**Hand-over note: welding robot for a specialist cell maker**

The customer builds welding cells for sheet-metal cabinets and frames and sells them through dealers. They need a six-axis robot arm that carries a hand-type laser welding gun with cold wire. They expect to take 400 a year.

**Work**
- Payload 8 kg, its centre up to 100 mm in front of the tool face and 80 mm off its axis.
- Reach 2,006 mm from the turning axis to the wrist centre. At every height from 500 to 2,000 mm above the floor, at least 1,600 mm.
- Turns 150° to either side; rolls the wrist 160° to either side.
- First three axes at least 170°/s, wrist axes at least 380°/s.
- Returns to a taught point within 0.1 mm.
- Forearm and wrist, without hoses, no more than 200 mm wide, to enter cabinets.

**Fits with**
- Tool face to ISO 9409-1-50-4-M6.
- Gun handle 40 x 30 mm in section. The gun senses contact with the work electrically, so it must be insulated from the arm.
- The wire feeder and a 300 mm spool of 1.2 mm wire ride on the robot.
- The customer's cabinet feeds the motors at 200 V, 5,000 W in all.
- Concrete floor; the foot must fit a patch 650 mm square.
- Complete with its welding equipment and whatever it stands on, no more than 500 kg.

**Shop floor and dealers**
- Indoors, with spatter, fume and metal dust.
- It must know its position after a power cut. A dealer must be able to renew whatever keeps that memory without losing it.
- After a runaway into the end of travel of any of the first three axes, a dealer's fitter must put it right with the arm standing.

We are a machining and sheet-metal shop. We have no dies for large parts, and our fitters assemble with hoists and hand tools.

## Design

**What the brief asks of the joints**

The payload's centre lies up to √(200² + 80²) = 215 mm from the wrist centre, if the tool face is 100 mm in front of it. That is 8 × 9.81 × 0.215 = 17 N m on the wrist. Stretched level, the arm loads the shoulder most. My estimated masses and levers are: lower arm 33 kg at 0.38 m, elbow 32 at 0.84, forearm 17 at 1.47, wrist 3 at 1.85, harness 5 at 0.6, feeder equipment 12 at 0.8, payload 8 at 2.02. Together they give about 970 N m.

**1. Reach: raise the shoulder, don't lengthen the arm**

The lower arm is 760 mm. The forearm is 1,050 mm long and lies 150 mm above the elbow axis. Stretched, they span √(1,050² + 150²) + 760 = 1,821 mm, and the shoulder's 185 mm offset makes 2,006 mm.

On the floor, the shoulder would be 525 mm high and would reach only 185 + √(1,821² − 1,475²) = 1,253 mm out at a height of 2,000 mm. A 600 mm pedestal makes that 1,782 mm. It is 300 mm square tube with an 8 mm wall, so that the arm's jerks hardly tilt it.

**2. Elbow motor at the elbow**

A parallel link could leave the elbow's motor and reducer at the shoulder. They weigh 11.8 kg, so this would save 11.8 × 9.81 × 0.76 = 88 N m, or 9 %. It would add a bar and its bearings, and hold the elbow to less than the 180° between its dead centres. Driven at its own axis, it has 260°. No balancing spring is needed either, if my masses hold.

**3. A narrow wrist, with its motors in the forearm**

The J5 motor is 113 mm long. Set outside the 112 mm fork, on the bend axis, it would make the wrist about 225 mm wide. Instead both wrist motors lie along the forearm. Each drives a mitre pair and a toothed belt under a side cover, which gives 173 mm over the covers. At J6's peak of 33 N m the belt pulls 33 / 50 / 0.0159 = 42 N, which is light work for a 9 mm belt. J6's drive passes through the J5 axis, so J5 also turns it; the controller cancels this.

**4. Torque, axis by axis**

All six motors are bought servos with brakes and absolute encoders. J1 to J3 have cycloidal reducers, and the wrist has strain-wave units, for low play.

| Axis | Needs | Has |
|---|---|---|
| J1 | about 155 kg m² stretched | 2,000 N m peak: 13 rad/s², full speed in 0.3 s |
| J2 | 970 N m at rest | 1,040 N m rated; reducer 1,078 |
| J3 | about 280 N m at rest | 340 N m rated; reducer 412 |
| J4 | 18 N m with the wrist's own weight | 31 N m rated |
| J5 | 18 N m with the wrist's own weight | 22 N m |
| J6 | 8 × 9.81 × 0.08 = 6.3 N m | 11 N m |

The ratios use the motors' speed: J2 at 200°/s turns its motor at 33.3 × 129 = 4,300 rpm, of 4,500 allowed.

The J1 reducer's bearing also carries the arm's tipping moment. J2's amplifier holds that joint to 2,000 N m, because at that peak I estimate 2,400 N m of tilt against 2,450 allowed. J4's crossed rollers carry about 160 N m at rest, of 580.

**5. Iron below the shoulder, aluminium above**

J2 has 70 N m in hand, which is 70 / 9.81 / 0.38 = 19 kg at the lower arm's middle. In iron, 2.7 times as dense, that casting alone would add about 30 kg. So the lower arm, elbow, forearm and wrist body are A356. The base is cast iron and the turret ductile iron, with three 10 mm ribs from its neck to the J1 reducer's seat.

At 400 a year and without large dies, these are sand castings. They get draft and 3 mm of stock on machined faces. Base, turret, lower arm and elbow also get holes by which they are screwed to the fixtures. The lower arm is a closed section; three 40 mm holes under its cover carry the core and let out the sand.

**6. Leads that twist over a length**

J1's motor stands 119 mm off centre, which frees the axis for a guard tube of 52 mm bore. Outside the base, the leads would hang in the spatter. Inside, they are gripped at both ends and go once round under the deck. Their 1.35 m twists by 170 / 1.35 = 126° a metre, where torsion-rated cable bears 180.

The wrist's leads pass through J4 and take a turn of slack in the forearm. Over an estimated 1.03 m they twist by 175° a metre.

Power and encoder sockets differ in size, so they can't be swapped. The battery board has places for two battery inlets, so that a new pack can go on before the old one comes off; the diode for each isn't in the model yet.

**7. End stops that are spent and replaced**

J1 to J3 end on steel pins with urethane sleeves, in reamed sockets. In a runaway the pin bends, which limits the force on the castings. J1 holds about 880 J; I estimate that its 25 mm pin takes this by bending 41° at 1,240 N m. With J1 at −60°, its pin drops into a well in the deck and comes out through a hatch in the drum.

**8. Gun, feeder and spool**

A 17 mm spacer of phenolic laminate and four bushes insulate the gun. Laminate holds the screws' preload. A split clamp grips the handle.

The feeder rides on the elbow, near the gun. The spool case, which is bulky, and heavy with a full spool, stands on the turret, where it doesn't load J2. A bent rod on the feeder's tray carries the conduit's slack.

**Making**
- Castings: sand cast, milled, drilled, painted. Bores in line share a datum or a set-up.
- Pedestal: sawn tube and laser-cut plates, welded; the top is then faced and drilled.
- Lids, arm cover, sheet brackets and feeder tray: laser-cut steel, bent where needed.
- Gears and shafts: turned; teeth and splines hobbed, and the gears' teeth induction hardened.
- Gear case, bevel boxes, wrist nose, gun bracket and clamp: milled aluminium.
- Bought: motors, reducers, bearings, belts, mitre gears, seals, connectors and welding equipment.

**Assembly and service**
1. Anchor the pedestal with four M20 studs.
2. On the bench, join turret, J1 reducer, stop pin and base. Lower them onto two dowels.
3. Fit the J1 motor, the J2 drive and the lower arm.
4. Bolt on the elbow with its J3 reducer, then fit the J3 motor and the J4 drive.
5. Fit forearm, wrist body and nose, then the bevel boxes with their belts.
6. Draw in the harness, with its plugs on, from the base. Close the split fittings and covers.
7. Grease, fit the welding equipment, and master each axis with a two-pin gauge.

Bent pins, batteries and motors are changed with the robot standing; the arm is propped before a motor comes off with its brake.

**Check against the brief**
- Payload 8 kg: not shown; J2 has only 7 % in hand on estimated masses, which must be taken from the model before release.
- Reach 2,006 mm: met. 1,600 mm from 500 to 2,000 mm high: met, 1,782 at the worst.
- Turn and roll: met, 170° and 180° each way.
- Speeds: met, 195°/s or more for J1 to J3 and 430°/s or more at the wrist.
- Repeating within 0.1 mm: missed as drawn when a point is approached from different sides. J1's gears have 0.24 mm of play, or 0.24 / 91 / 36.75 × 2,006 = 0.14 mm at full reach. They must mesh closer; then to be tested.
- Width 200 mm: met, 173.
- Tool face: met, four M6 on 50 mm. Handle: met, 40 x 30 mm groove. Feeder and spool: met, on elbow and turret.
- Insulation of the gun: to be tested.
- 200 V: met. 5,000 W: open; the motors' rated outputs alone add up to that, so their draw with losses must be worked out.
- Foot: met, 560 mm square of 650; the anchors' hold is still to be calculated. Mass: met, 416 kg estimated, of 500.
- Spatter and dust: O-rings, lip seals and gasketed covers; to be tested.
- Position kept through a power cut and a battery change: not shown until the board's diodes are drawn and their voltage drop is known.
- Repair after a runaway: missed as drawn. The pins are reached with the arm standing, but the soft sleeve of J3's has to squeeze past the elbow's hub by about 1 mm, so the hub needs a relief. J2's pin can put 35,000 × 0.152 = 5,300 N m on J1's bearing, of 4,900 allowed momentarily; one of them must change. Then to be tested.
- 400 a year, with hoists and hand tools: open; the hours aren't reckoned yet.

**Weak spots**
- J1's bearing has 2 % in hand at J2's peak, on an estimate. Before release the tilt needs a proper sum; the amplifier's limit may have to fall, and must never be raised.
- J4's leads twist close to their limit and need a life test. If they prove shorter than estimated, J4 must be held to the 160° asked for.
- The second wrist motor's plug has to pass J4's 22 mm openings beside the first one's leads, which is very tight and to be tested; the plug must be chosen for the 16 mm left at most.
- Short edges that no cutter reaches are deburred by hand.

design.py (build123d, millimetres) builds the pieces and their assembly, and ends with product, the parts list, where each made piece names the folder of its shop programs. Its other words: bodies: what moves as one, the first standing still; joins: how the copies of a body hold; joints: a tree, each at 0 in the pose drawn; couples: gears, screws, belts and cables; cables: drawn only; order: each copy with the way it comes from, and how far; show: about six seconds of the product at work; stands: false if it is held, hung or bolted down; mounted: what a wall, door or bench holds; yearly: how many are made in a year; spec: the ratings, loads, sizes and flows of such a product; drives: what moves each axis; tools: tool points with their payload; tolerances: datums, sizes and fits that matter, by piece. Part 1 of 5:

FILE: design.py
"""Six-axis welding robot, 8 kg, 2,006 mm reach, on its pedestal, with wire feeder, spool case and laser welding gun."""

import math
from bisect import bisect
from collections import namedtuple
from functools import cache
from itertools import accumulate

from build123d import *


# ---------------------------------------------------------------- axes
PEDESTAL_H = 600
SHOULDER_X, SHOULDER_Z = 185, 525
ARM_L, ELBOW_Z, FORE_L, WRIST_L = 760, 150, 1050, 100
# J1 from straight ahead, J2 forward from upright, J3 down from square to the lower arm, J5 from straight
POSE = {"J1": -36.5, "J2": -7.5, "J3": 34.7, "J4": 78, "J5": 92, "J6": -118}
TRAVEL = {"J1": (-170, 170), "J2": (-100, 155), "J3": (-180, 80), "J4": (-180, 180), "J5": (-140, 140), "J6": (-360, 360)}

# Each link's frame: x forward, y to the robot's left, z up
BASE = Pos(0, 0, PEDESTAL_H) * Rot(0, 0, -90)
TURRET = BASE * Rot(0, 0, POSE["J1"])
ARM = TURRET * Pos(SHOULDER_X, 0, SHOULDER_Z) * Rot(0, POSE["J2"], 0)
ELBOW = ARM * Pos(0, 0, ARM_L) * Rot(0, POSE["J3"], 0)
FORE = ELBOW * Pos(0, 0, ELBOW_Z) * Rot(POSE["J4"], 0, 0)
WRIST = FORE * Pos(FORE_L, 0, 0) * Rot(0, POSE["J5"], 0)
FLANGE = WRIST * Pos(WRIST_L, 0, 0) * Rot(POSE["J6"], 0, 0)

# ---------------------------------------------------------------- standard sizes
PITCH = {3: 0.5, 4: 0.7, 5: 0.8, 6: 1, 8: 1.25, 10: 1.5, 12: 1.75, 16: 2, 20: 2.5}
CLEAR = {3: 3.4, 4: 4.5, 5: 5.5, 6: 6.6, 8: 9, 10: 11, 12: 13.5, 16: 17.5, 20: 22}
HEAD = {3: 5.5, 4: 7, 5: 8.5, 6: 10, 8: 13, 10: 16, 12: 18, 16: 24, 20: 30}
HEX_KEY = {3: 2.5, 4: 3, 5: 4, 6: 5, 8: 6, 10: 8, 12: 10, 16: 14, 20: 17}
NUT = {6: (10, 5.2), 8: (13, 6.8), 20: (30, 18)}  # ISO 4032: across the flats, height
LOCK_NUT_H = {6: 7, 8: 9.2, 20: 24}  # ISO 7040
WASHER = {6: (6.4, 12, 1.6), 10: (10.5, 20, 2), 12: (13, 24, 2.5), 20: (21, 37, 3)}  # ISO 7089: bore, outside, thickness
STOCK = 3  # on cast faces that are machined
# Cut edges that a hand meets are broken 0.2 to 0.5 before coating: by program or tumbler, and hole mouths and what no cutter reaches by hand
LEAD_IN = 0.5
HSS_CONE, CARBIDE_CONE = 0.3, 0.182  # height of a drill's point of 118 and of 140 degrees, by the diameter
SEAL_TAPER = 0.4  # slope of a shaft's end over which a lip seal goes, DIN 3760
ORING_LEAD = (1.5, 60)  # mouth of a bore that an O-ring enters: on a side, and the cone's angle, which the standard has at 40
FIT = 0.02  # play of a pilot in its bore
PRESS = 0.01  # by which a bearing's seat is tight
WAYS = {"+X": (1, 0, 0), "-X": (-1, 0, 0), "+Y": (0, 1, 0), "-Y": (0, -1, 0), "+Z": (0, 0, 1), "-Z": (0, 0, -1)}


def facing(way, x=0, y=0, z=0):
    """A place whose z axis looks that way; its x axis is X, or Y where it looks along X."""
    return Plane((x, y, z), (0, 1, 0) if "X" in way else (1, 0, 0), WAYS[way]).location


def ring(at, pcd, count, start=0):
    return [at * Rot(0, 0, start + 360 * k / count) * Pos(pcd / 2, 0) for k in range(count)]


def groups(at, pcd, count, apart):
    """Three groups of holes on one circle: the posts of a cycloidal reducer's carrier."""
    return [p for k in range(count) for p in ring(at, pcd, 3, 30 + (k - (count - 1) / 2) * apart)]


def corners(at, w, h):
    return [at * Pos(i * w / 2, j * h / 2) for i, j in ((1, 1), (-1, 1), (-1, -1), (1, -1))]


def lifted(places, by):
    return [p * Pos(0, 0, by) for p in places]


def flipped(places, by=0.0):
    return [p * Pos(0, 0, by) * Rot(180, 0, 0) for p in places]


# ---------------------------------------------------------------- bought drives
Servo = namedtuple("Servo", "frame flange pilot pilot_h pcd screw shaft shaft_l stator brake encoder cap")
SERVO_J1 = Servo(130, 14, 110, 5, 145, 8, 22, 55, 115, 50, 40, 86)
SERVO_J2 = SERVO_J1._replace(shaft_l=50, stator=156)
SERVO_J3 = Servo(100, 12, 95, 3, 115, 8, 22, 50, 103, 40, 35, 76)
SERVO_200 = Servo(60, 7, 50, 3, 70, 4, 11, 30, 52, 30, 24, 42)
SERVO_400 = SERVO_200._replace(shaft=14, stator=72)
SERVO_100 = SERVO_200._replace(shaft=8, shaft_l=25, stator=29)
MOTOR_SHOULDER = 3  # by which a motor's shaft is thicker up to its pilot's face
# Parallel keys by the shaft: as servo motors have them, and a low one of DIN 6885-3 for the hollow J4 shaft
Key = namedtuple("Key", "w h proud")
KEYS = {8: Key(3, 3, 1.2), 11: Key(4, 4, 1.5), 14: Key(5, 5, 2), 22: Key(6, 6, 2.5), 35: Key(5, 3, 1.1)}
LARGE_KEY_L, MOTOR_KEY_L, SMALL_KEY_L = 32, 16, 10

# A reducer's z runs from its flange's seat toward its output. low, high: the case's ends; out: the output's face
Reducer = namedtuple("Reducer", "od flange pcd screws screw spigot body low high out out_d out_screw out_depth bore ratio")
RV_J1 = Reducer(250, 22, 233, 12, 10, 199, 199, -15, 50, 57, 176, 12, 22, 96, 36.75)
RV_J2 = Reducer(244, 22, 220, 12, 12, 182, 190, -20, 66, 78, 168, 12, 22, 44, 129)
RV_J3 = Reducer(159, 16, 147, 16, 6, 118, 128, -18, 46, 54, 112, 10, 18, 44, 126)
SW_J4 = Reducer(147, 11, 132, 12, 5, 115, 115, -32.5, 19, 25, 97, 5, 9, 44, 50)  # size 32, whose crossed rollers carry the forearm
SW_WRIST = Reducer(79, -7, 71, 6, 4, 62, 62, -7, 21, 24, 48, 5, 10, 12, None)
SW_J6 = SW_WRIST._replace(out_d=52, out_screw=4, out_depth=7)
J5_RATIO, J6_RATIO = 80, 50
J1_BOLTS, J2_BOLTS, J3_BOLTS = (140, 3, 24), (140, 4, 20), (84, 3, 28)  # in the outputs: circle, bolts a group, degrees apart
J4_OUT_PCD, WRIST_OUT_PCD, J6_OUT_PCD = 72, 27, 42
J1_IN_D, J1_IN_PCD, J1_IN_BORE = 92, 79, 62
J4_IN_D, J4_IN_PCD, J4_IN_BORE, J4_IN_END, J4_IN_DEPTH = 54, 46, 36, -40.5, 7
ORING_CORD, ORING_Z = 3, -7
FACE_RING_BORE, FACE_GROOVE = 106, (4, 2.3)  # in the J1 output's face, between its bore and its bolts; width and depth
GREASE_WAY, GREASE_TURN = 8, 17

Gears = namedtuple("Gears", "module wheel pinion width")
J1_GEARS, J4_GEARS = Gears(2, 91, 28, 20), Gears(1, 62, 39, 10)
J1_CENTRES, J4_CENTRES = [g.module * (g.wheel + g.pinion) / 2 for g in (J1_GEARS, J4_GEARS)]
BACKLASH = 0.06  # of the module, on each gear
SPLINE_MODULE, SPLINE_TEETH, SPLINE_FROM, INPUT_L = 1.25, 18, 250, 270
INPUT_HUB, INPUT_SHANK, INPUT_D, INPUT_LAND = 40, 32, 30, 180  # the seal runs on the land
# Module 1. The J5 pair is the larger, so that 2.3 mm of rim stay over the keyway for its motor's 11 mm shaft
Mitre = namedtuple("Mitre", "teeth hub")
J5_MITRE, J6_MITRE = Mitre(30, 24), Mitre(24, 19)
MITRE_BACK, MITRE_SET = 26, 21  # from the cones' apex
BELT_PITCH, BELT_W, PULLEY_TEETH, PULLEY_MID, PULLEY_SET = 5, 9, 20, 12.5, 3.75  # HTD 5M
J5_BELT, J6_BELT = 450, 830
PULLEY_R = BELT_PITCH * PULLEY_TEETH / (2 * math.pi)

# Hard stops, a degree beyond the travel of J1 to J3. A pin stands deep in a reamed socket, and a cast lug meets it near its tip.
# Its urethane sleeve takes a touch; in a runaway the pin bends, which limits the force on the castings, and is replaced.
# The large pin yields at 1,240 N m (35 kN at the lug) and takes J1's 880 J in 41 degrees; the small one at 640 N m takes J3's 220 J in 20.
Stop = namedtuple("Stop", "d length sleeve screw screw_l")
LARGE_STOP, SMALL_STOP = Stop(25, 55, 32, 8, 90), Stop(20, 45, 26, 6, 80)
STOP_SOCKET, STOP_PROUD, STOP_SUNK, STOP_CROSS, SLEEVE_L = 36, 10, 17, 12, 30

GAUGE_D, GAUGE_PITCH, GAUGE_DEPTH = 5, 50, 8

# ---------------------------------------------------------------- pedestal and base
PLATE_T, FLOOR_W, ANCHOR_PITCH, TOP_W, COLUMN_W, COLUMN_WALL = 20, 560, 480, 520, 300, 8
ANCHOR_HOLES, ANCHOR_L = corners(Pos(), ANCHOR_PITCH, ANCHOR_PITCH), 70  # the studs go on 170 into the concrete and are bonded there
TOP_BLANK_T, FOOT_DOWEL_D, FOOT_DOWEL_L = 22, 12, 40  # the top plate is faced after welding
TIE_HOLES = ring(Pos(0, 0, PLATE_T), 194, 4, 45)  # for the rods that hold the pedestal on the machine
FLOOR_HOLES = ring(Pos(0, 0, PLATE_T), 320, 4, 45)  # inside the column; they hold the floor plate while its edges are broken
FOOT_W, FOOT_T, FOOT_PITCH = 470, 30, 392
DRUM_R, DRUM_H, DRUM_WALL = 219, 205, 9
DECK_LOW, DECK_TOP, DECK_T, J1_SEAT = 116, 146, 20, 150
RIBS, RIB_T, RIB_LOW = (30, 90, 150, 210, 270, 330), 14, 45  # under the deck, from the J1 boss down to the drum's wall
BOX_REAR, BOX_W, BOX_H, BOX_WALL = -330, 190, 150, 9
BOX_LID_X, BOX_LID, LID_T = -280, (84, 170, 8), 3
PANEL, PANEL_Z, PANEL_T = (180, 136, 8), 75, 3
BOARD, BOARD_T, BOARD_PITCH, STANDOFF_L = (70, 40, 2), 1.6, (62, 32), 8
TUBE1_D, TUBE1_BORE, TUBE1_FLANGE, TUBE1_PCD, TUBE1_TOP = 60, 52, 96, 80, 281
STOP1_R, STOP1_LUG_H = 172, 26
# With J1 at -60 its stop pin stands behind a hatch and over a well in the deck, into which it drops once its cross screw is out
HATCH_ANGLE, HATCH, HATCH_Z, HATCH_HOLES = 120, (120, 104, 8), 152, corners(Pos(), 104, 80)
WELL_R, WELL_W, WELL_FLOOR, WELL_WALL = 190, 84, 108, 10
DRUM_LEAN = 1.15  # the draft of the drum's wall
DRUM_RIB_ANGLE, DRUM_RIB = 47, (22, 56, 10)
# A second cable entry, on a bracket behind the sockets, grips the three leads in the base; from it they go once round under the deck
LEAD_FOOT_AT, LEAD_FOOT_T, LEAD_FOOT_HOLES, LEAD_RISE = Pos(-226, -26, 19), 3, [Pos(-38, s * 36) for s in (1, -1)], 41
LOOP_R, LOOP_Z, BUSH1_BORE, BUSH1_L = 165, 36, 49, 12

FOOT_HOLES = corners(facing("+Z"), FOOT_PITCH, FOOT_PITCH)
DOWEL_HOLES = [facing("+Z", FOOT_PITCH / 2 - 34, s * (FOOT_PITCH / 2 + 14)) for s in (1, -1)]
DRAINS = ring(Pos(0, 0, DECK_TOP), 290, 4, 45)  # they also hold the casting on the machine
# J1's old grease leaves under the reducer, by a way through the deck to the drum's wall
J1_OUTLET_AT, J1_SUMP_AT = [Rot(0, 0, RIBS[2]) * p for p in (facing("+X", DRUM_R + 2, 0, 131), Pos(41, 0, J1_SEAT))]
J1_GAUGE = [facing("-Y", 0, -DRUM_R - 1, 167 + k * GAUGE_PITCH) for k in (0, 1)]
EARTH_AT = facing("+Z", BOX_LID_X + 8, 56, 105)  # on a ledge under the lid
EARTH_RIB, EARTH_RIB_AT = (20, 28, 6), EARTH_AT * Pos(0, 30)  # up the wall to the box's roof, through which the ledge is fed as it freezes
J1_OUT_HOLES = groups(facing("-Z", z=DECK_LOW), *J1_BOLTS)
HATCH_AT = Rot(0, 0, HATCH_ANGLE) * Pos(DRUM_R + 2.5, 0, HATCH_Z) * Rot(0, -DRUM_LEAN, 0) * facing("+X")
WELL_AT = Rot(0, 0, HATCH_ANGLE) * Pos(WELL_R, 0, WELL_FLOOR)
BASE_ENTRY_AT = LEAD_FOOT_AT * Pos(2.5 * LEAD_FOOT_T, 0, LEAD_RISE) * Rot(0, 90, 0)
TUBE1_HOLES = ring(facing("-Z", z=DECK_LOW), TUBE1_PCD, 3)
BOX_LID_AT, PANEL_AT = facing("+Z", BOX_LID_X, 0, BOX_H), facing("-X", BOX_REAR, 0, PANEL_Z)
BOX_LID_HOLES = corners(Pos(), BOX_LID[0] - 16, BOX_LID[1] - 16)
PANEL_HOLES = corners(Pos(), PANEL[0] - 16, PANEL[1] - 16)
Shell = namedtuple("Shell", "at d flange pitch screw")
SIGNAL, POWER, SOCKET_REAR = Shell(Pos(40, 26), 44, 50.8, 39.7, 3), Shell(Pos(-36, 14), 63, 69.9, 55.6, 4), 40
SOCKET_HOLES = {s: corners(s.at, s.pitch, s.pitch) for s in (SIGNAL, POWER)}
PANEL_EARTH, LID_EARTH = Pos(-48, -38) * Rot(180, 0, 0), Pos(-12, 26) * Rot(180, 0, 0)  # on their inner faces, masked from the powder
BOARD_AT = Pos(34, -26) * Rot(180, 0, 0)  # on the panel's inner face
BATTERY_AT = Pos(0, -25) * Rot(0, 0, 90) * Rot(180, 0, 0)  # under the lid, and lifts out with it
BOARD_HOLES = corners(Pos(), *BOARD_PITCH)
BOARD_PLUGS = {"battery": Pos(-10, 12), "second battery": Pos(6, 12), "encoders": Pos(0, -12)}
BATTERY_HOLES = [Pos(s * 26, 0) for s in (1, -1)]

# ---------------------------------------------------------------- turret
TURRET_LOW, TURRET_RIM, PLATEAU_Z, PLATEAU_R = 207, 232, 282, 170
J1_GEAR_Z, J1_SEAL_Z, J1_MOTOR_Z = 238, 267, 295
BARREL_R, BARREL_RIGHT, BARREL_LEFT, BARREL_WALL = 132, -290, 62, 9
J2_SEAT, J2_MOTOR_Y, J2_SEAL_Y = 74, -165, 40
PAD_Z, PAD_FROM = 146, -172  # the mounting pad on the barrel, above J2
STOP2_R, STOP2_ANGLES = 152, (-114, 169)
STOP2_ROOT = (44, 32, 4)  # joins the rear stop's boss to the barrel over its whole width
NECK_RIBS, NECK_RIB_T, NECK_RIB_FLARE = (-30, 0, 30), 10, 8  # they tie the neck's front to the J1 reducer's seat, between its bolts
# z; x from, to; y from, to; fullness
NECK_ROWS = [(222, 44, 204, -124, 122, 3), (262, 47, 210, -128, 104, 3), (310, 54, 232, -138, 76, 3.2), (370, 62, 264, -152, 59, 3.5), (440, 72, 288, -164, 54, 3.5), (500, 80, 292, -168, 52, 3.5)]

J1_AT, J1_MOTOR_AT = facing("-Z", z=TURRET_LOW), facing("+Z", -J1_CENTRES, 0, J1_MOTOR_Z)
J2_AT = facing("+Y", SHOULDER_X, J2_SEAT, SHOULDER_Z)
J2_MOTOR_AT = facing("-Y", SHOULDER_X, J2_MOTOR_Y, SHOULDER_Z)
STOP1_AT, STOP1_BOSS_R = facing("-Z", -STOP1_R, 0, TURRET_LOW), 196
STOP1_SCREW = facing("-X", -DRUM_R, 0, TURRET_LOW + STOP_CROSS)  # through the rim and the socket's wall into the pin's cross hole
STOP2_AT = [facing("+Y", SHOULDER_X + STOP2_R * math.sin(math.radians(a)), BARREL_LEFT, SHOULDER_Z + STOP2_R * math.cos(math.radians(a))) for a in STOP2_ANGLES]
# Holes by which the casting is screwed to the machine's fixture
PLATEAU_HOLES = [facing("+Z", x, y, PLATEAU_Z + 4) for x, y in ((-112, 100), (-112, -100), (55, 138))]
BARREL_HOLES, BARREL_SUNK = [J2_AT * Rot(0, 0, a) * Pos(105, 0) for a in (30, 150, 210, 330)], 9
# Grease goes in on a large reducer's motor side and comes out on its output side
J1_PORT, J2_PORT = facing("+Z", -30, 72, PLATEAU_Z), facing("+Z", SHOULDER_X, J2_SEAL_Y + 7, SHOULDER_Z + PAD_Z)
# A split entry grips the three leads over the J1 guard tube, so that they twist in the tube and the base only
ENTRY, ENTRY_T, ENTRY_AT, ENTRY_HOLES = (68, 108, 30), 12, Pos(0, 0, PLATEAU_Z + 2), [Pos(0, s * 46) for s in (1, -1)]
J1_LEAD, J2_LEAD, HARNESS_LEAD = (-14, 4, 14), (2, -16, 14), (9, 9, 20)  # x, y, diameter
PAD_HOLES = [facing("+Z", SHOULDER_X, y, SHOULDER_Z + PAD_Z) for y in (PAD_FROM + 20, -45)]
BARREL_PAD_ANGLE, BARREL_PAD_R = 63, 137  # a pad on the barrel's front, from upright
BARREL_PAD_HOLE = Pos(SHOULDER_X, 24, SHOULDER_Z) * Rot(0, BARREL_PAD_ANGLE, 0) * Pos(0, 0, BARREL_PAD_R - 0.4)
# Threads for the user's cable clips, on the turret's slope and near the barrel's end; screws keep them clean
CLIP_THREADS = [Rot(0, 0, 75) * Pos(182.6, 0, 261) * Rot(0, 60, 0), Pos(SHOULDER_X, -275, SHOULDER_Z) * Rot(0, 80, 0) * Pos(0, 0, 127.3) * Rot(1, 0, 0)]
HARNESS_AT, HARNESS_T, HARNESS_HOLES = Pos(-15, 142, PLATEAU_Z), 6, [Pos(s * 25, 0) for s in (1, -1)]
HARNESS_REACH, HARNESS_RISE = 50, 55
FITTING_PITCH, FITTING_L, CONDUIT_D = 78, 52, 48
FITTING_HOLES = [Pos(s * FITTING_PITCH / 2, 0) for s in (1, -1)]

# ---------------------------------------------------------------- spool
STAND_T, STAND_X, STAND_Y, STAND_FOOT = 8, -20, -100, [(s * 22, 22) for s in (1, -1)]
SPOOL_X, SPOOL_Z, SPOOL_D, SPOOL_W, SPOOL_PITCH = -200, 650, 340, 225, 44
GUIDE_X, GUIDE_Z, GUIDE_T, GUIDE_PITCH, GUIDE_REACH = -330, 845, 4, 34, 95
STAND_AT = facing("+Y", STAND_X, STAND_Y - STAND_T, PLATEAU_Z + 2.5 * STAND_T) * Rot(0, 0, 180)  # x to the rear, y up
STAND_HOLES = [facing("+Z", STAND_X + x, STAND_Y - 2.5 * STAND_T - v, PLATEAU_Z) for x, v in STAND_FOOT]
SPOOL_AT, GUIDE_PLATE_AT = [Pos(STAND_X - x, z - STAND_AT.position.Z) for x, z in ((SPOOL_X, SPOOL_Z), (GUIDE_X, GUIDE_Z))]
SPOOL_HOLES, GUIDE_HOLES = corners(Pos(), SPOOL_PITCH, SPOOL_PITCH), corners(Pos(), GUIDE_PITCH, GUIDE_PITCH)

# ---------------------------------------------------------------- lower arm
HUB2_R, HUB2_IN, HUB2_OUT, HUB2_FLOOR, HUB2_EYE = 125, 114, 210, 188, 90
HUB3_R, HUB3_IN, HUB3_OUT, HUB3_FLOOR, HUB3_EYE = 90, 158, 262, 226, 50
ARM_WALL = 11
# z; y from, to; half depth; fullness
ARM_ROWS = [(30, 122, 202, 108, 5), (80, 124, 212, 97, 5), (135, 132, 228, 80, 5), (205, 140, 243, 67, 6), (340, 153, 259, 58, 6), (450, 170, 272, 56, 6), (545, 183, 283, 58, 6), (620, 183, 281, 66, 5), (690, 173, 267, 77, 5), (745, 166, 255, 80, 5)]
ARM_COVER, ARM_COVER_T, ARM_COVER_SLOPE = (78, 330, 10), 3, 6.7
ARM_COVER_AT = Pos(0, 259.5, 380) * Rot(-ARM_COVER_SLOPE, 0, 0) * facing("+Y")
ARM_COVER_HOLES = [Pos(s * 31, v) for v in (-150, -50, 50, 150) for s in (1, -1)]
CORE_HOLES, CORE_HOLE_D = [Pos(0, v) for v in (-100, 0, 100)], 40  # they carry the core and let its sand out; the bridges between keep the section closed
HOLDERS, HOLDER_FOOT, HOLDER_RISE, HOLDER_RING = [Rot(0, 0, a) * Pos(0, 150) for a in (0, 180)], 6, 32, 16  # a holder's ring stands clear of its screws
J2_OUT_HOLES = groups(facing("+Y", y=HUB2_FLOOR), *J2_BOLTS)
J3_OUT_HOLES = groups(facing("+Y", 0, HUB3_FLOOR, ARM_L), *J3_BOLTS)
ARM_HOLES = [facing("+Y", s * 24, y, z) for y, z in ((152, 152), (200, 632)) for s in (1, -1)]  # for the machine's fixture
ZERO_PLATE, ZERO_T, ZERO_HOLES = (58, 32, 2), 3, [Pos(20, s * 9) for s in (1, -1)]
ZERO_AT = [facing("+X", HUB2_R + 2, HUB2_IN - 2, 0), facing("+X", HUB3_R + 2, HUB3_IN + 16, ARM_L + 18)]
ARM_BOSS_AT = facing("+X", 76, 212, 629)
# Each zero plate is screwed to its pad while the dowel holes are reamed through both, and is marked to stay with that pad
ZERO_DOWELS, ZERO_DOWEL_D, ZERO_DOWEL_L, ZERO_GAUGE = [Pos(9, s * 10) for s in (1, -1)], 3, 8, Pos(-22, 0)
J2_GAUGE_Y, J3_GAUGE_Y = [(p * ZERO_GAUGE).position.Y - GAUGE_PITCH for p in ZERO_AT]
STOP3_R, STOP3_LUG = 104, (34, 40, 8)
STOP3_AT = facing("-Y", 0, 165, ARM_L - STOP3_R)

# ---------------------------------------------------------------- elbow
J3_SEAT, J3_MOTOR_Y, J3_SEAL_Y, ELBOW_HUB_R, ELBOW_SIDE = 132, -120, 100, 92, 118
ELBOW_REAR, ELBOW_TOP, ELBOW_NOSE, ELBOW_WALL = 10, 260, 315, 10
COLLAR_D, J4_SEAT, NOSE_PAD = 162, 296, (40, 44, 6)  # the flat pad lies on top of the nose
# x; z from, to; half width; fullness
ELBOW_ROWS = [(4, 58, 266, 114, 7), (60, 24, 266, 115, 7), (130, 18, 266, 116, 6), (200, 48, 265, 112, 4.5), (250, 62, 248, 96, 2.8), (285, 68, 233, 84, 2.1), (304, 71, 229, 78, 2)]
J3_AT, J3_MOTOR_AT = facing("+Y", y=J3_SEAT), facing("-Y", y=J3_MOTOR_Y)
J4_AT, REAR_AT = facing("+X", J4_SEAT, 0, ELBOW_Z), facing("-X", ELBOW_REAR, 0, ELBOW_Z)
INLET_AT = facing("+Y", 160, ELBOW_SIDE, 185)
GLAND_AT, GLAND_D = facing("-Y", 62, -111, 175), 32  # its hole passes the J3 motor's plug
J3_PORT_ANGLE = 40
J3_PORT = Rot(0, J3_PORT_ANGLE, 0) * facing("+X", ELBOW_HUB_R - 4, J3_SEAL_Y + 7)
# Holes by which the housing is screwed to the machine's fixture, through its hub and its rear wall
HUB_HOLES, REAR_WALL_HOLES, FIXTURE_SUNK = ring(J3_AT, 143, 4), [REAR_AT * Pos(s * u, v) for u, v in ((45, -11), (26, 39)) for s in (1, -1)], 6
HUB_PLUGS = flipped(HUB_HOLES, J3_MOTOR_Y - J3_SEAT + FIXTURE_SUNK)
STOP3_LUGS = [Rot(0, 180 - limit + past, 0) * facing("+Y", z=STOP3_R) for limit, past in zip(TRAVEL["J3"], (16.5, -16.5))]
J4_GAUGE_X = J4_SEAT - 7
BRIDGE, BRIDGE_AT = (38, 12, 4), facing("+Y", 124, 0, 179)  # cast across the housing; it keeps the leads off the J4 shaft
CLIP_AT, CLIP_REACH, J3_LEAD_D = Pos(BRIDGE_AT.position) * Pos(9, 0, BRIDGE[1] / 2), 15, 11
CLIP_LOOP = facing("+Y", -CLIP_REACH, 0, J3_LEAD_D / 2 + 1.5)
LEAD_WAY, ELBOW_EARTHS = Pos(72, -36), [REAR_AT * Pos(s * 70, 14) * Rot(0, 0, -90) for s in (1, -1)]  # under the rear cover
ELBOW_LID_AT, ELBOW_LID_D, ELBOW_LID_HOLES = facing("+Z", 150, 0, ELBOW_TOP), 124, ring(Pos(), 108, 4)
REAR_COVER, REAR_COVER_AT, REAR_RIM_T = (222, 156, 30), facing("-X", ELBOW_REAR, 0, 178), 8
REAR_DEPTH, REAR_SLOPE, COVER_WALL = 204, 22, 4
REAR_HOLES = corners(Pos(), 194, 128)
CASE_DEPTH, CASE_GEAR_Z = 40, 9  # the J4 gear case
CASE_HOLES = [Pos(s * 38, v) for v in (24, -70) for s in (1, -1)]
J4_MOTOR_AT = REAR_AT * Pos(0, -J4_CENTRES, CASE_DEPTH)
CASE_PORT = facing("-X", -47, 0, 11)
SHAFT4_D, SHAFT4_BORE, SHAFT4_LAND, BEARING4_OD = 35, 28, 48, 47
RING4_D, RING4_L, SEAL4_OD, SEAL4_SUNK = 40, 17, 52, 9  # the ring spaces the J4 gear from the shaft's shoulder, and the seal runs on it
TUBE4_D, TUBE4_REAR, BUSH4_D, BUSH4_SEAT, BUSH4_OUT = 25, ELBOW_REAR - CASE_DEPTH - 3, 30, 7, 10
# The wrist's power and encoder leads plug into two sockets of different size, on a plate on the gear case
WRIST_PLATE_T, WRIST_PLATE_HOLES = 3, [Pos(39, v) for v in (-14, -42)]
Bulkhead = namedtuple("Bulkhead", "at thread pitch flange nut")
WRIST_POWER, WRIST_SIGNAL = Bulkhead(Pos(64, -22), 20, 1, 26, 24), Bulkhead(Pos(76, -52), 16, 0.75, 20, 19)
BULKHEAD_REAR, BULKHEAD_THREAD, BULKHEAD_NUT, BULKHEAD_PLUG = 24, 26, 4, 58

# ---------------------------------------------------------------- feeder
TRAY_T, SPACER_L, TRAY_FRONT, TRAY_REAR, TRAY_RIGHT, TRAY_LEFT = 4, 18, 195, -320, -105, 115
TRAY_Z = ELBOW_TOP + SPACER_L
TRAY_HOLES = [Pos(x, y) for x in (34, 104) for y in (66, -80)]  # a driver reaches those on the right past the wall's top flange
TRAY_TIES = [Pos(TRAY_FRONT - 32 - 112 * k, TRAY_LEFT - 13) for k in range(5)]
BOOM_AT, BOOM_D, BOOM_UNDER = Pos(150, -76), 12, 14
BOOM_FOOT_D, BOOM_FLANGE_T, BOOM_HOLES, BOOM_PIN_D, BOOM_PIN_Z = 24, 6, ring(Pos(), 38, 3, 60), 4, 6
WALL_Y, WALL_FROM, WALL_TO, WALL_H, WALL_HOLES = -45, -70, 185, 144, [(x, 30) for x in (-45, 0, 160)]
FEEDER_AT, FEEDER_MOTOR_D = facing("+Y", 60, WALL_Y, 368), 108
FEEDER_HOLES = corners(Pos(), 190, 70)

# ---------------------------------------------------------------- forearm and wrist
COLLAR_X, COLLAR_T, COLLAR_PCD, COLLAR_PILOT, COLLAR_SPIGOT = 333, 12, 144, 112, 5
TUBE4_L, TUBE4_SEAT, TUBE4_SEAT_L = COLLAR_X - TUBE4_REAR, 24.8, 12
TUBE_R, FORE_WALL = 64, 8
CHEEK_Y, FORK_Y, CROTCH_X = 56, 43.5, 925
COVER_FROM, COVER_R, COVER_RIM, COVER_H, COVER_CROWN = 595, 58, 4, 29, 70  # the crown is a low disc over the J5 axis
COVER_MID, COVER_L = (COVER_FROM + FORE_L) / 2, FORE_L - COVER_FROM + 2 * COVER_R
COVER_HOLES = [Pos(x - COVER_MID, s * (COVER_R - 6)) for x in range(625, 1040, 137) for s in (1, -1)] + [Pos(s * (COVER_L / 2 - 6), 0) for s in (1, -1)]
COVER_AT = [facing("+Y", COVER_MID, CHEEK_Y), facing("-Y", COVER_MID, -CHEEK_Y)]
COLLAR_HOLES = ring(facing("+X", COLLAR_X), COLLAR_PCD, 8, 15)
FORE_EARTH = facing("+Y", 708, CHEEK_Y) * Rot(0, 0, 180)  # under a side cover
# Beside it, a clip grips each wrist motor's two leads, so that J4's twist stays off the motor's plug
FORE_CLIPS = {s: Pos(FORE_EARTH.position) * facing("+Y", z=-s * 32) * Rot(0, 0, s * 90) for s in (1, -1)}
SLACK_R, SLACK_FROM, SLACK_L, SLACK_SPREAD = 35, 365, 175, 1.6  # on their way there they go once round inside the tube
# Each wrist motor turns a mitre pair, a cross shaft and a belt
BOX5_AT = facing("+Y", FORE_L - (J5_BELT - BELT_PITCH * PULLEY_TEETH) / 2)
BOX6_AT = facing("-Y", FORE_L - (J6_BELT - BELT_PITCH * PULLEY_TEETH) / 2)
TRUNNION_AT = facing("-Y", FORE_L)
BOX_MOTOR = -MITRE_BACK - SERVO_200.pilot_h  # a gear that butts on its motor's shoulder stands at its mounting distance
BOX_FRONT, BOX_EAR, BOX_EAR_T, MITRE_WAY = 28, 42, 6, 34
BOX_MID, BOX_L = (BOX_FRONT + BOX_MOTOR) / 2, BOX_FRONT - BOX_MOTOR
BOX_MOTOR_AT = facing("-X", BOX_MOTOR)
BOX_HOLES = corners(Pos(BOX_MID, 0, CHEEK_Y - BOX_EAR_T), 40, 73)
CARTRIDGE_D, CARTRIDGE_PILOT, CARTRIDGE_FLANGE, CARTRIDGE_T = 25, 38, 56, 4
CARTRIDGE_HOLES = ring(Pos(0, 0, CHEEK_Y), 46, 4, 45)
PULLEY_Z, CROSS_D = CHEEK_Y + CARTRIDGE_T, 8
J5_AT, J6_AT = facing("-Y", FORE_L, CHEEK_Y - 3), facing("+X", 60)
WRIST_R, WRIST_Y, WRIST_WEB = 53, 42, 8
WRIST_PORT, J5_GAUGE_ANGLE = facing("+Z", z=WRIST_R), -40
NOSE, NOSE_T, NOSE_D, NOSE_L, J6_GAUGE_Z = (2 * WRIST_Y, 94, 9), 16, 83, 34, 21
NOSE_HOLES = corners(J6_AT, 68, 78)

# ---------------------------------------------------------------- tool; the flange is ISO 9409-1-50-4-M6
FLANGE_D, FLANGE_T, FLANGE_RECESS, RECESS_DEPTH, FLANGE_PCD = 63, 16, 31.5, 6, 50
INSULATOR_L, ADAPTER_L, BRACKET_T, BRACKET_W = 17, 24, 30, 50
BRACKET_X = INSULATOR_L + ADAPTER_L
TOOL_HOLES, BUSH_HOLE, BUSH_COLLAR, BUSH_SUNK = ring(Pos(), FLANGE_PCD, 4, 45), 8, 2, 5  # bushes keep the screws off the gun's metal
TOOL_DOWEL, ADAPTER_DOWEL, BRACKET_DOWELS = Pos(FLANGE_PCD / 2, 0), Pos(-FLANGE_PCD / 2, 0), ring(Pos(), FLANGE_PCD, 2, 90)
TOOL_DOWEL_D, TOOL_DOWEL_L, SKIRT_L = 6, 12, 4
DOWEL_DEPTH, DOWEL_SLOT_L = TOOL_DOWEL_L / 2 + 1, 8  # one dowel places the bracket, the other lies in a slot and only clocks it
GRIP, GRIP_ANGLE, CLAMP, CLAMP_T = (40, 30, 8), 44, (58, 122, 3), 30
GRIP_AT = facing("-Y", 133, 0, -138) * Rot(0, 0, GRIP_ANGLE)  # x along the handle
CLAMP_HOLES, CLAMP_SLIT, CLAMP_SEAT, GROOVE_W = [Pos(0, s * 48) for s in (1, -1)], 0.4, 21, GRIP[0] + 0.1
RECESS_CORNERS, RECESS_R = [(54, -88), (54, -126), (66, -102)], 7
GUN_AT, GUN_L = facing("-Y", 125, 0, -26) * Rot(0, 0, -15.5), 164  # x along the barrel
WIRE_AT = facing("-Y", 271, 0, -162) * Rot(0, 0, 15.6)  # x along the wire


# ================================================================ features
# Each machined feature is also noted in FEATURES, from which the programs are written.
FEATURES = []


def shape_of(size):
    """A diameter, or (width, height, corner radius), as the latter."""
    return size if isinstance(size, tuple) else (size, size, size / 2)


def figure(size, grow=0.0):
    w, h, r = shape_of(size)
    w, h, r = w + 2 * grow, h + 2 * grow, r + grow
    with BuildSketch(mode=Mode.PRIVATE) as sketch:
        if min(w, h) - 2 * r > 1e-6:
            RectangleRounded(w, h, r)
        elif w == h:
            Circle(r)
        else:
            SlotOverall(max(w, h), 2 * r, rotation=0 if w > h else 90)
    return sketch.face()


def outline(points):
    """A face through corners (x, y) or (x, y, radius)."""
    face = Face(Wire.make_polygon([p[:2] for p in points]))
    for p in points:
        if len(p) > 2:
            face = face.fillet_2d(p[2], [face.vertices().sort_by_distance(p[:2])[0]])
    return face if face.normal_at().Z > 0 else -face


def prism(at, face, height):
    return at * Solid.extrude(face if isinstance(face, Face) else figure(face), (0, 0, height))


def drafted(at, size, height, shrink):
    """A prism whose far end is smaller by shrink on each side."""
    return at * Solid.make_loft([figure(size).outer_wire(), Pos(0, 0, height) * figure(size, -shrink).outer_wire()], True)


def spun(at, points):
    """A solid of revolution about the place's z axis, from corners (r, z) or (r, z, radius)."""
    return at * Solid.revolve(Plane.XZ * outline(points), 360, Axis.Z)


def cut(solids):
    add(list(solids), mode=Mode.SUBTRACT)


def face_off(name, at):
    """Takes off all that stands above the place."""
    FEATURES.append(dict(kind="face", name=name, places=[at]))
    cut([prism(at, 2400, 40)])


def pocket(name, floors, size, height, cored=None, fit=False, lead=(LEAD_IN, 90)):
    """Clears a round or rounded shape from each floor up; cored is the opening that is there already. A fit has a lead-in at its top."""
    floors = floors if isinstance(floors, list) else [floors]
    FEATURES.append(dict(kind="pocket", name=name, places=floors, size=shape_of(size), height=height, cored=cored and shape_of(cored), fit=fit, lead=lead))
    if fit:
        r, (wide, angle) = size / 2, lead
        cut(spun(p, [(0, 0), (r, 0), (r, height - wide / math.tan(math.radians(angle / 2))), (r + wide, height), (0, height)]) for p in floors)
    else:
        cut(prism(p, size, height) for p in floors)


def slot(name, mouth, width, length, depth):
    """A slot along the place's y axis, whose flanks are finished to fit a pin."""
    floor, size = mouth * Pos(0, 0, -depth), (width, length, width / 2)
    FEATURES.append(dict(kind="slot", name=name, places=[floor], size=size, height=depth, cored=None, fit=True))
    cut([prism(floor, size, depth)])


def slope(name, at, size, height):
    """A flat seat that leans along its length, milled in passes up the slope."""
    FEATURES.append(dict(kind="slope", name=name, places=[at], size=size, height=height))
    cut([prism(at, size, height)])


def side(name, feet, length, height):
    """A wall that is milled with the cutter's side; each place lies at its foot, with x pointing away from it."""
    FEATURES.append(dict(kind="side", name=name, places=feet, length=length, height=height))
    cut(prism(p * Pos(10, 0), (20, length + 20, 10), height) for p in feet)


def back_face(name, at, d):
    """Clears the far side of a flange, in to the diameter d; the place lies in that side and looks toward the near one."""
    FEATURES.append(dict(kind="back_face", name=name, places=[at], d=d))
    cut([prism(at, pierced(d + 80, [([Pos()], d)]), -4)])


def back_pocket(name, at, size):
    """Clears a seat on the far side of a bore, through that bore; the place lies in the seat and looks toward the near side."""
    FEATURES.append(dict(kind="back_pocket", name=name, places=[at], size=size))
    cut([prism(at, size, -4)])


def boss(name, floor, d, height, reach):
    """Clears all round a round boss, out to the diameter reach."""
    FEATURES.append(dict(kind="boss", name=name, places=[floor], d=d, height=height, reach=reach))
    cut([prism(floor, pierced(reach, [([Pos()], d)]), height)])


def drill(name, mouths, d, depth, ream=False, blind=False, cone=HSS_CONE):
    FEATURES.append(dict(kind="drill", name=name, places=mouths, d=d, depth=depth, ream=ream, blind=blind))
    point = cone * d * blind
    cut(spun(p, [(0, 0), (d / 2, 0), (d / 2, -depth), (0, -depth - point)]) for p in mouths)


def tap(name, mouths, m, depth, through=False, pitch=None):
    """Threads at their major diameter; a blind one is drilled two pitches deeper."""
    pitch = pitch or PITCH[m]
    core, below = round(m - pitch + 0.01, 1), 0 if through else 2 * pitch
    FEATURES.append(dict(kind="tap", name=name, places=mouths, m=m, pitch=pitch, d=core, depth=depth, below=below))
    run_out = [(core / 2, -depth), (core / 2, -depth - below), (0, -depth - below - CARBIDE_CONE * core)] if below else [(0, -depth)]
    cut(spun(p, [(0, 0), (m / 2, 0), (m / 2, -depth), *run_out]) for p in mouths)


def stop_sockets(name, mouths, stop):
    drill(f"{name} sockets", mouths, stop.d, STOP_SOCKET, ream=True, blind=True)
    tap(f"{name} screws", lifted(mouths, -STOP_SOCKET), stop.screw, stop.screw_l + STOP_SUNK - stop.length - STOP_SOCKET + 2)


def gauge_hole(joint, mouth, depth=GAUGE_DEPTH, blind=True):
    drill(f"{joint} mastering hole", [mouth], GAUGE_D, depth, ream=True, blind=blind)


def chain(steps, way, sealed=None):
    """Corners (r, z) along diameters (d, from, to), with a lead-in at each edge that stands out; that at the z sealed is a lip seal's taper."""
    points = []
    for k, (d, z0, z1) in enumerate(steps):
        for z, other, along in ((z0, k - 1, 1), (z1, k + 1, -1)):
            proud = d and (not 0 <= other < len(steps) or way * (d - steps[other][0]) > 2 * LEAD_IN)
            drop, slope = (1.5 if d < 40 else 2, SEAL_TAPER) if z == sealed else (LEAD_IN, 1)
            points += [(d / 2 - way * drop, z), (d / 2, z + along * drop / slope)][::along] if proud else [(d / 2, z)]
    return points


def turned(outside, inside=(), sealed=None):
    """A turned body about z; diameters (d, from, to) in rising z. A bore of 0 is solid."""
    outer = chain(outside, 1, sealed)
    inner = chain(inside or [(0, outside[0][1], outside[-1][2])], -1)
    FEATURES.append(dict(kind="turn", outside=outside, inside=inside, outer=outer, inner=inner))
    add(spun(Pos(), outer + inner[::-1]))


def groove(d, od, z0, z1):
    FEATURES.append(dict(kind="groove", d=d, od=od, z0=z0, z1=z1))
    cut([spun(Pos(), [(d / 2, z0), (od / 2 + 1, z0), (od / 2 + 1, z1), (d / 2, z1)])])


def gear_face(module, teeth, thin, tip=1.0, root=1.25):
    """Involute teeth of 20 degrees, one of them on the x axis."""
    pitch_r, pressure = module * teeth / 2, math.radians(20)
    base_r, root_r, tip_r = pitch_r * math.cos(pressure), pitch_r - root * module, pitch_r + tip * module
    involute = lambda a: math.tan(a) - a
    half = lambda r: (math.pi * module / 2 - thin) / (2 * pitch_r) + involute(pressure) - involute(math.acos(min(base_r / r, 1)))
    polar = lambda r, a: Vector(r * math.cos(a), r * math.sin(a))
    edges, step = [], 2 * math.pi / teeth
    for k in range(teeth):
        up, down = [[polar(r, k * step + s * half(r)) for r in (root_r, pitch_r, tip_r)] for s in (-1, 1)]
        edges += [Edge.make_three_point_arc(*up), Edge.make_line(up[2], down[2]), Edge.make_three_point_arc(*down[::-1]), Edge.make_line(down[0], polar(root_r, (k + 1) * step - half(root_r)))]
    return Face(Wire(edges))


def hob(module, teeth, z0, z1):
    FEATURES.append(dict(kind="hob", module=module, teeth=teeth, z0=z0, z1=z1))
    cut([prism(Pos(0, 0, z0), Face(figure(module * (teeth + 4)).outer_wire(), [gear_face(module, teeth, BACKLASH * module, 1.05).outer_wire()]), z1 - z0)])


def key_top(d):
    return d / 2 + KEYS[d].proud


def keyway(bore, z0, z1):
    w, reach = KEYS[bore].w, key_top(bore) + 0.3
    FEATURES.append(dict(kind="keyway", w=w, to=reach, z0=z0, z1=z1))
    cut([Solid.make_box(reach, w, z1 - z0, Plane((0, -w / 2, z0)))])


def key_seat(d, z):
    """The middle of a key's underside, on a shaft's x side."""
    return radial(key_top(d) - KEYS[d].h, z)


def key_outline(d, length):
    return KEYS[d].w, length, KEYS[d].w / 2


def key(at, d, length):
    return prism(at, key_outline(d, length), KEYS[d].h)


def blank(face, at, height):
    """A piece that is milled all round from a block."""
    face = face if isinstance(face, Face) else figure(face)
    FEATURES.append(dict(kind="blank", name="outline", places=[at * Pos(0, 0, height)], face=face, height=height))
    add(prism(at, face, height))


def pierced(face, holes):
    face = face if isinstance(face, Face) else figure(face)
    return Face(face.outer_wire(), [p * figure(size).outer_wire() for places, size in holes for p in places])


def sheet(t, face, holes=(), flaps=()):
    """A laser-cut plate on z = 0. holes: (places, size). flaps: (from, to, 1 up or -1 down, outline, holes), bent square with a radius of
    one and a half thicknesses at an edge that has the plate on its left; a flap's x runs along that edge, its y away from the bend."""
    r, flat = 1.5 * t, pierced(face, holes)
    FEATURES.append(dict(kind="sheet", t=t, radius=r, face=flat, flaps=[(p, q, way, pierced(f, h)) for p, q, way, f, h in flaps]))
    add(prism(Pos(), flat, t))
    for p, q, way, flap, flap_holes in flaps:
        along = Vector(q) - Vector(p)
        edge = Plane(p, along, (0, 0, 1)).location
        end = Face(Wire.make_polygon([(0, 0, 0), (along.length, 0, 0), (along.length, 0, t), (0, 0, t)]))
        add(edge * Solid.revolve(end, 90, Axis((0, 0, t + r if way > 0 else -r), (-way, 0, 0))))
        add(prism(edge * Pos(0, -r, t + r if way > 0 else -r) * Rot(90 * way, 0, 0), pierced(flap, flap_holes), way * t))


def tab(w, h, r):
    return outline([(0, 0), (w, 0), (w, h, r), (0, h, r)])


# ---------------------------------------------------------------- flowing bodies
def section(x, y0, y1, z0, z1, n, slope):
    """The outline across X at x. n: 2 is an ellipse, 6 nearly square. Both halves lean in from the parting, z = 0."""
    y, half, edges = (y0 + y1) / 2, (y1 - y0) / 2, []
    for high in (z1, z0):
        lean = slope * abs(high)
        turns = [k * math.pi / 400 for k in range(401)]
        rise = [abs(math.sin(t)) ** (2 / n) if 0 < k < 400 else 0 for k, t in enumerate(turns)]
        fine = [Vector(x, y + (half - lean * r) * math.copysign(abs(math.cos(t)) ** (2 / n), math.cos(t)), high * r) for t, r in zip(turns, rise)]
        run = [0, *accumulate((b - a).length for a, b in zip(fine, fine[1:]))]
        spots = [(bisect(run, s := run[-1] * k / 12) - 1, s) for k in range(1, 12)]
        points = [fine[0], *(fine[i] + (fine[i + 1] - fine[i]) * ((s - run[i]) / (run[i + 1] - run[i])) for i, s in spots), fine[-1]]
        ways = [Vector(0, -lean, way * high).normalized() * (run[-1] / 12) for way in (1, -1)]
        edges.append(Edge.make_spline(points, ways, parameters=list(range(13)), scale=False))
    return Wire(edges)

def even(rows, count=14):
    """Rows at even steps, on curves that pass through the given ones and never overshoot them."""
    steps = [b[0] - a[0] for a, b in zip(rows, rows[1:])]
    rates = [[(v - u) / h for u, v in zip(a, b)] for a, b, h in zip(rows, rows[1:], steps)]
    slopes = [rates[0], *([2 * p * q / (p + q) if p * q > 0 else 0 for p, q in zip(a, b)] for a, b in zip(rates, rates[1:])), rates[-1]]
    for i in range(count):
        s, k = i * sum(steps) / (count - 1), 0
        while k < len(steps) - 1 and s > steps[k]:
            s, k = s - steps[k], k + 1
        t, h = s / steps[k], steps[k]
        yield [(1 + 2 * t) * (1 - t) ** 2 * a + t * (1 - t) ** 2 * h * p + t * t * (3 - 2 * t) * b + t * t * (t - 1) * h * q for a, b, p, q in zip(rows[k], rows[k + 1], slopes[k], slopes[k + 1])]


def body(rows, along, pull):
    """A smooth solid through rows (place along; from, to across; from, to along the pull; fullness), with 1.5 degrees of draft."""
    plane = Plane((0, 0, 0), WAYS[along], WAYS[pull])
    return Solid.make_loft([plane * section(*row, math.tan(math.radians(1.5))) for row in even(rows)])


def crowned(at, size, below, above, slope=0.035):
    """A prism with draft both ways from its place."""
    wires = [Pos(0, 0, z) * figure(size, -slope * abs(z)).outer_wire() for z in (-below, 0, above)]
    return at * Solid.make_loft(wires, True)


def roofed(solid, at, height):
    """Slopes a solid's two flat ends, which lie height apart along the place's y axis, by a degree each way from the parting."""
    return solid & crowned(at, (1000, height, 8), 240, 240, 0.018)


def flange_holes(at, reducer):
    return ring(at, reducer.pcd, reducer.screws, 180 / reducer.screws)


def motor_holes(at, servo):
    return ring(at, servo.pcd, 4, 45)


def each(at, places):
    return [at * p for p in places]


def radial(r, z):
    return facing("+X", r, 0, z)


def servo_length(servo):
    return servo.flange + servo.stator + servo.brake + servo.encoder


# ================================================================ castings
# Each has a skin, which is its pattern with the machining stock, and a room
def hatch_pad(top):
    low, lean = FOOT_T - 2, math.tan(math.radians(DRUM_LEAN))
    face, (w, _, _) = DRUM_R + 2.5 + (HATCH_Z - low) * lean, HATCH
    return drafted(Rot(0, 0, HATCH_ANGLE) * Pos(face - 13, 0, low), (26, w + 10, 6), top - low, (top - low) * lean)


def well(wall, top):
    """The well under the J1 stop pin, which is open to the hatch, with a wall round it."""
    w, height = WELL_W + 2 * wall, top - WELL_FLOOR + wall
    return drafted(WELL_AT * Pos(50, 0, -wall), (w + 100, w, w / 2), height, -0.02 * height)


@cache
def base_skin():
    top, inner = DRUM_H + STOCK, DRUM_R - DRUM_WALL
    with BuildPart() as skin:
        add(drafted(Pos(0, 0, -STOCK), (FOOT_W, FOOT_W, 44), FOOT_T + STOCK, 1.5))
        fillet(skin.edges().group_by(Axis.Z)[-1], 4)
        add(spun(Pos(), [(0, 0), (DRUM_R + 11, 0), (DRUM_R + 11, FOOT_T - 1), (DRUM_R + 3.5, FOOT_T + 3, 8), (DRUM_R, top), (inner - 2, top), (inner - 4, DECK_TOP, 6), (102, DECK_TOP, 4), (99, J1_SEAT + 5 + STOCK), (0, J1_SEAT + 5 + STOCK)]))
        add(drafted(Pos(BOX_REAR + 71, 0, -STOCK), (153, BOX_W + 6, 14), BOX_H + 2 * STOCK, 3))
        add([drafted(p * Pos(0, 0, FOOT_T - 2), 46, 2 + STOCK, 2) for p in FOOT_HOLES])
        add(drafted(Pos(STOP1_R + 2, 0, DECK_TOP - 2), (80, 26, 6), STOP1_LUG_H + 2, 1))  # J1 hard stop
        add([drafted(Pos(FOOT_W / 2 - 6, y, -STOCK), (22, 30, 6), FOOT_T, 1) for y in (-20, 20)])  # datum pads
        add(drafted(Rot(0, 0, DRUM_RIB_ANGLE) * Pos(DRUM_R - 1, 0, FOOT_T - 2), DRUM_RIB, top - FOOT_T + 2, 3.3))
        add(hatch_pad(top))
        cut([well(0, top + 1)])
    return skin.part


@cache
def base_room():
    inner = DRUM_R - DRUM_WALL
    with BuildPart() as room:
        add(spun(Pos(), [(0, -40), (inner + 4, -40), (inner, DECK_TOP - DECK_T, 10), (130, DECK_TOP - DECK_T - 2, 40), (94, DECK_LOW - STOCK, 20), (27, DECK_LOW - STOCK), (26, 190), (0, 190)]))
        rib = outline([(80, DECK_TOP), (80, DECK_LOW), (110, DECK_LOW - 26, 30), (DRUM_R, RIB_LOW), (DRUM_R, DECK_TOP)])
        cut(prism(Rot(0, 0, a) * facing("-Y", y=RIB_T / 2), rib, RIB_T) for a in RIBS)
        cut([prism(J1_OUTLET_AT, 30, -135), well(WELL_WALL, DECK_TOP)])
        add(prism(Pos(BOX_REAR + 14, 0, PANEL_Z) * facing("+X"), (BOX_W - 2 * BOX_WALL, 112, 14), 150))
        cut([prism(EARTH_AT * Pos(0, 16, STOCK), (20, 52, 10), -20), prism(EARTH_RIB_AT, EARTH_RIB, BOX_H - EARTH_RIB_AT.position.Z)])
        add(prism(PANEL_AT * Pos(0, 0, -20), (148, 104, 14), 50))
        add(prism(BOX_LID_AT * Pos(0, 0, -30), (52, 138, 12), 60))
    return room.part


def make_base():
    with BuildPart() as base:
        add(base_skin())
        add(base_room(), mode=Mode.SUBTRACT)
        drill("drains", DRAINS, 7, DECK_T + 4)
        face_off("mounting face", facing("-Z"))
        pocket("underside of the deck", facing("-Z", z=DECK_LOW), 170, 6, cored=50)
        drill("J1 output bolts", J1_OUT_HOLES, CLEAR[12], J1_SEAT - DECK_LOW + 10)
        tap("guard tube screws", TUBE1_HOLES, 5, 10)
        face_off("rim", facing("+Z", z=DRUM_H))
        pocket("top of the J1 boss", facing("+Z", z=J1_SEAT + 5), 206, 5, cored=50)
        pocket("J1 output pilot", facing("+Z", z=J1_SEAT), RV_J1.out_d, 5, cored=50, fit=True)
        pocket("guard tube bore", facing("+Z", z=DECK_LOW - 1), TUBE1_D + 2, J1_SEAT - DECK_LOW + 1, cored=50, fit=True)
        pocket("lid seat", BOX_LID_AT * Pos(-5, 0), (116, BOX_W + 20, 12), 5, cored=(50, 136, 12))
        tap("lid screws", each(BOX_LID_AT, BOX_LID_HOLES), 5, 10)
        pocket("earth terminal's seat", EARTH_AT, 24, 5)
        tap("earth screw", [EARTH_AT], 6, 11)
        pocket("bolt seats", lifted(FOOT_HOLES, FOOT_T), 48, 5)
        drill("foot bolts", lifted(FOOT_HOLES, FOOT_T), CLEAR[20], FOOT_T)
        drill("dowel holes' countersinks", lifted(DOWEL_HOLES, FOOT_T), 22, 1, blind=True)
        drill("dowel holes", lifted(DOWEL_HOLES, FOOT_T), FOOT_DOWEL_D, FOOT_T, ream=True)
        drill("well's drain", [WELL_AT], 7, WELL_WALL + 1)
        tap("hatch screws", each(HATCH_AT, HATCH_HOLES), 5, 9)
        tap("lead bracket screws", each(LEAD_FOOT_AT, LEAD_FOOT_HOLES), 6, 11)
        drill("J1 grease way", [J1_OUTLET_AT], 14.5, DRUM_R - 39, blind=True)
        tap("J1 grease outlet", [J1_OUTLET_AT], 16, 14, pitch=1.5)
        drill("J1 grease sump", [J1_SUMP_AT], 10, 17, blind=True)
        gauge_hole("J1", J1_GAUGE[0], 14, blind=False)
        side("panel seat", [facing(way, BOX_REAR, 0, PANEL_Z + z) * Rot(0, 0, 180) for way, z in (("+Z", -1), ("-Z", 1))], BOX_W + 20, PANEL_Z + 8)
        tap("panel screws", each(PANEL_AT, PANEL_HOLES), 5, 10)
    return base.part


BARREL_AT = facing("+Y", SHOULDER_X, 0, SHOULDER_Z)


@cache
def turret_skin():
    low, high, left, end = TURRET_LOW - 5.8, PLATEAU_Z + 5, J2_SEAT + STOCK, BARREL_R - 5
    with BuildPart() as skin:
        disc = spun(Pos(), [(0, low - 1), (DRUM_R, low - 1), (DRUM_R, TURRET_RIM, 6), (DRUM_R - 22, TURRET_RIM + 4, 10), (PLATEAU_R - 3, high + 1), (0, high + 1)])
        add(roofed(disc, facing("+Y", z=(low + high) / 2), high - low))
        add(crowned(facing("+Y", -J1_CENTRES, 0, 262), (146, 2 * (J1_MOTOR_Z + STOCK - 262) + 4, 12), 72, 72, 0.025))  # J1 motor's seat
        add(body(NECK_ROWS, "+Z", "+Y"))
        add(spun(BARREL_AT, [(0, J2_MOTOR_Y - STOCK), (end - 12, J2_MOTOR_Y - STOCK, 8), (end - 9, BARREL_RIGHT), (end, BARREL_RIGHT, 4), (BARREL_R, 0), (BARREL_R - 1.5, BARREL_LEFT, 4), (122, BARREL_LEFT), (121.5, left), (0, left)]))
        add(crowned(BARREL_AT * Pos(0, 20 - PAD_Z), (64, 50, 8), -PAD_FROM, BARREL_LEFT - 2, 0.018))
        add(crowned(BARREL_AT * Pos(44, -112), (36, 28, 5), 93, BARREL_LEFT - 6, 0.018))  # ledge in front of the mounting pad
        add(crowned(BARREL_AT * Rot(0, 0, BARREL_PAD_ANGLE) * Pos(0, 10 - BARREL_PAD_R), (42, 20, 6), 42, BARREL_LEFT - 6, 0.018))
        add([crowned(p * Pos(0, 0, -BARREL_LEFT), 50, 24, BARREL_LEFT + STOCK) for p in STOP2_AT])
        add(crowned(BARREL_AT * Rot(0, 0, STOP2_ANGLES[0]) * Pos(0, STOP2_ROOT[1] / 2 - STOP2_R), STOP2_ROOT, 22, BARREL_LEFT - 2))
    return skin.part


@cache
def turret_room():
    low, bore, seat, roof = TURRET_LOW - 7, RV_J1.spigot / 2 - STOCK, RV_J1.od / 2 + 4, PLATEAU_Z - 11
    with BuildPart() as room:
        add(spun(Pos(), [(110, low - 5), (DRUM_R - 10, low - 5), (DRUM_R - 10, TURRET_RIM - 8, 4), (DRUM_R - 28, TURRET_RIM - 5, 6), (PLATEAU_R - 7, roof, 8), (110, roof)]))
        add(body([(z, x0 + 11, x1 - 12, y0 + 12, min(y1 - 13, left), n) for (z, x0, x1, y0, y1, n), left in zip([*NECK_ROWS[:-1], (470, 78, 286, -155, 52, 3.5)], (104, 104, 60, 36, 22, 20))], "+Z", "+Y"))
        cut([spun(Pos(), [(0, low - 10), (seat, low - 10), (seat, TURRET_RIM + 4, 6), (113, TURRET_RIM + 14, 6), (113, PLATEAU_Z - 1, 10), (0, PLATEAU_Z - 1)])])
        cut([prism(Pos(-J1_CENTRES, 0, low - 10), 90, 100), prism(Pos(44 - STOP1_BOSS_R, 0, low - 10), (88, 50, 25), 100)])
        cut([prism(p, LARGE_STOP.d + 20, -STOP_SOCKET - 26) for p in STOP2_AT])
        cut([prism(facing("+Y", 0, 100, TURRET_LOW + 18), (60, 54, 12), 125)])  # a rib through which the reducer's seat is fed as it freezes
        half, flare, rib_low = NECK_RIB_T / 2, NECK_RIB_FLARE, TURRET_LOW + STOCK
        web, root = [(104, half), (DRUM_R, half)], [(seat - 3, half + flare), (seat - 3 + flare, half, flare), (seat + 2 * flare, half)]
        for flank, top in ((web, roof + 5), (root, TURRET_RIM)):
            plan = outline([(x, s * y, *r) for s in (1, -1) for x, y, *r in flank[::s]])
            cut(prism(Rot(0, 0, a) * Pos(0, 0, rib_low), plan, top - rib_low) for a in NECK_RIBS)
        add(prism(Pos(3 - J1_CENTRES, 0, J1_GEAR_Z - 3), (68, 62, 31), 90))
        add(spun(Pos(), [(0, low - 30), (DRUM_R - 10, low - 30), (DRUM_R - 10, low), (bore, low), (bore, J1_GEAR_Z - 11), (bore + 4, J1_GEAR_Z - 6), (bore + 4, J1_SEAL_Z - STOCK, 5), (30, J1_SEAL_Z - STOCK), (30, PLATEAU_Z + 30), (0, PLATEAU_Z + 30)]))
        wall, spigot = BARREL_R - BARREL_WALL, RV_J2.spigot / 2 - STOCK
        add(spun(BARREL_AT, [(0, J2_MOTOR_Y - 40), (40, J2_MOTOR_Y - 40), (40, J2_MOTOR_Y + 15), (wall - 3, J2_MOTOR_Y + 15, 10), (wall, J2_SEAL_Y - 16, 10), (18, J2_SEAL_Y - 16), (18, J2_SEAL_Y + STOCK), (spigot, J2_SEAL_Y + STOCK), (spigot + 0.5, J2_SEAT + 40), (0, J2_SEAT + 40)]))
    return room.part
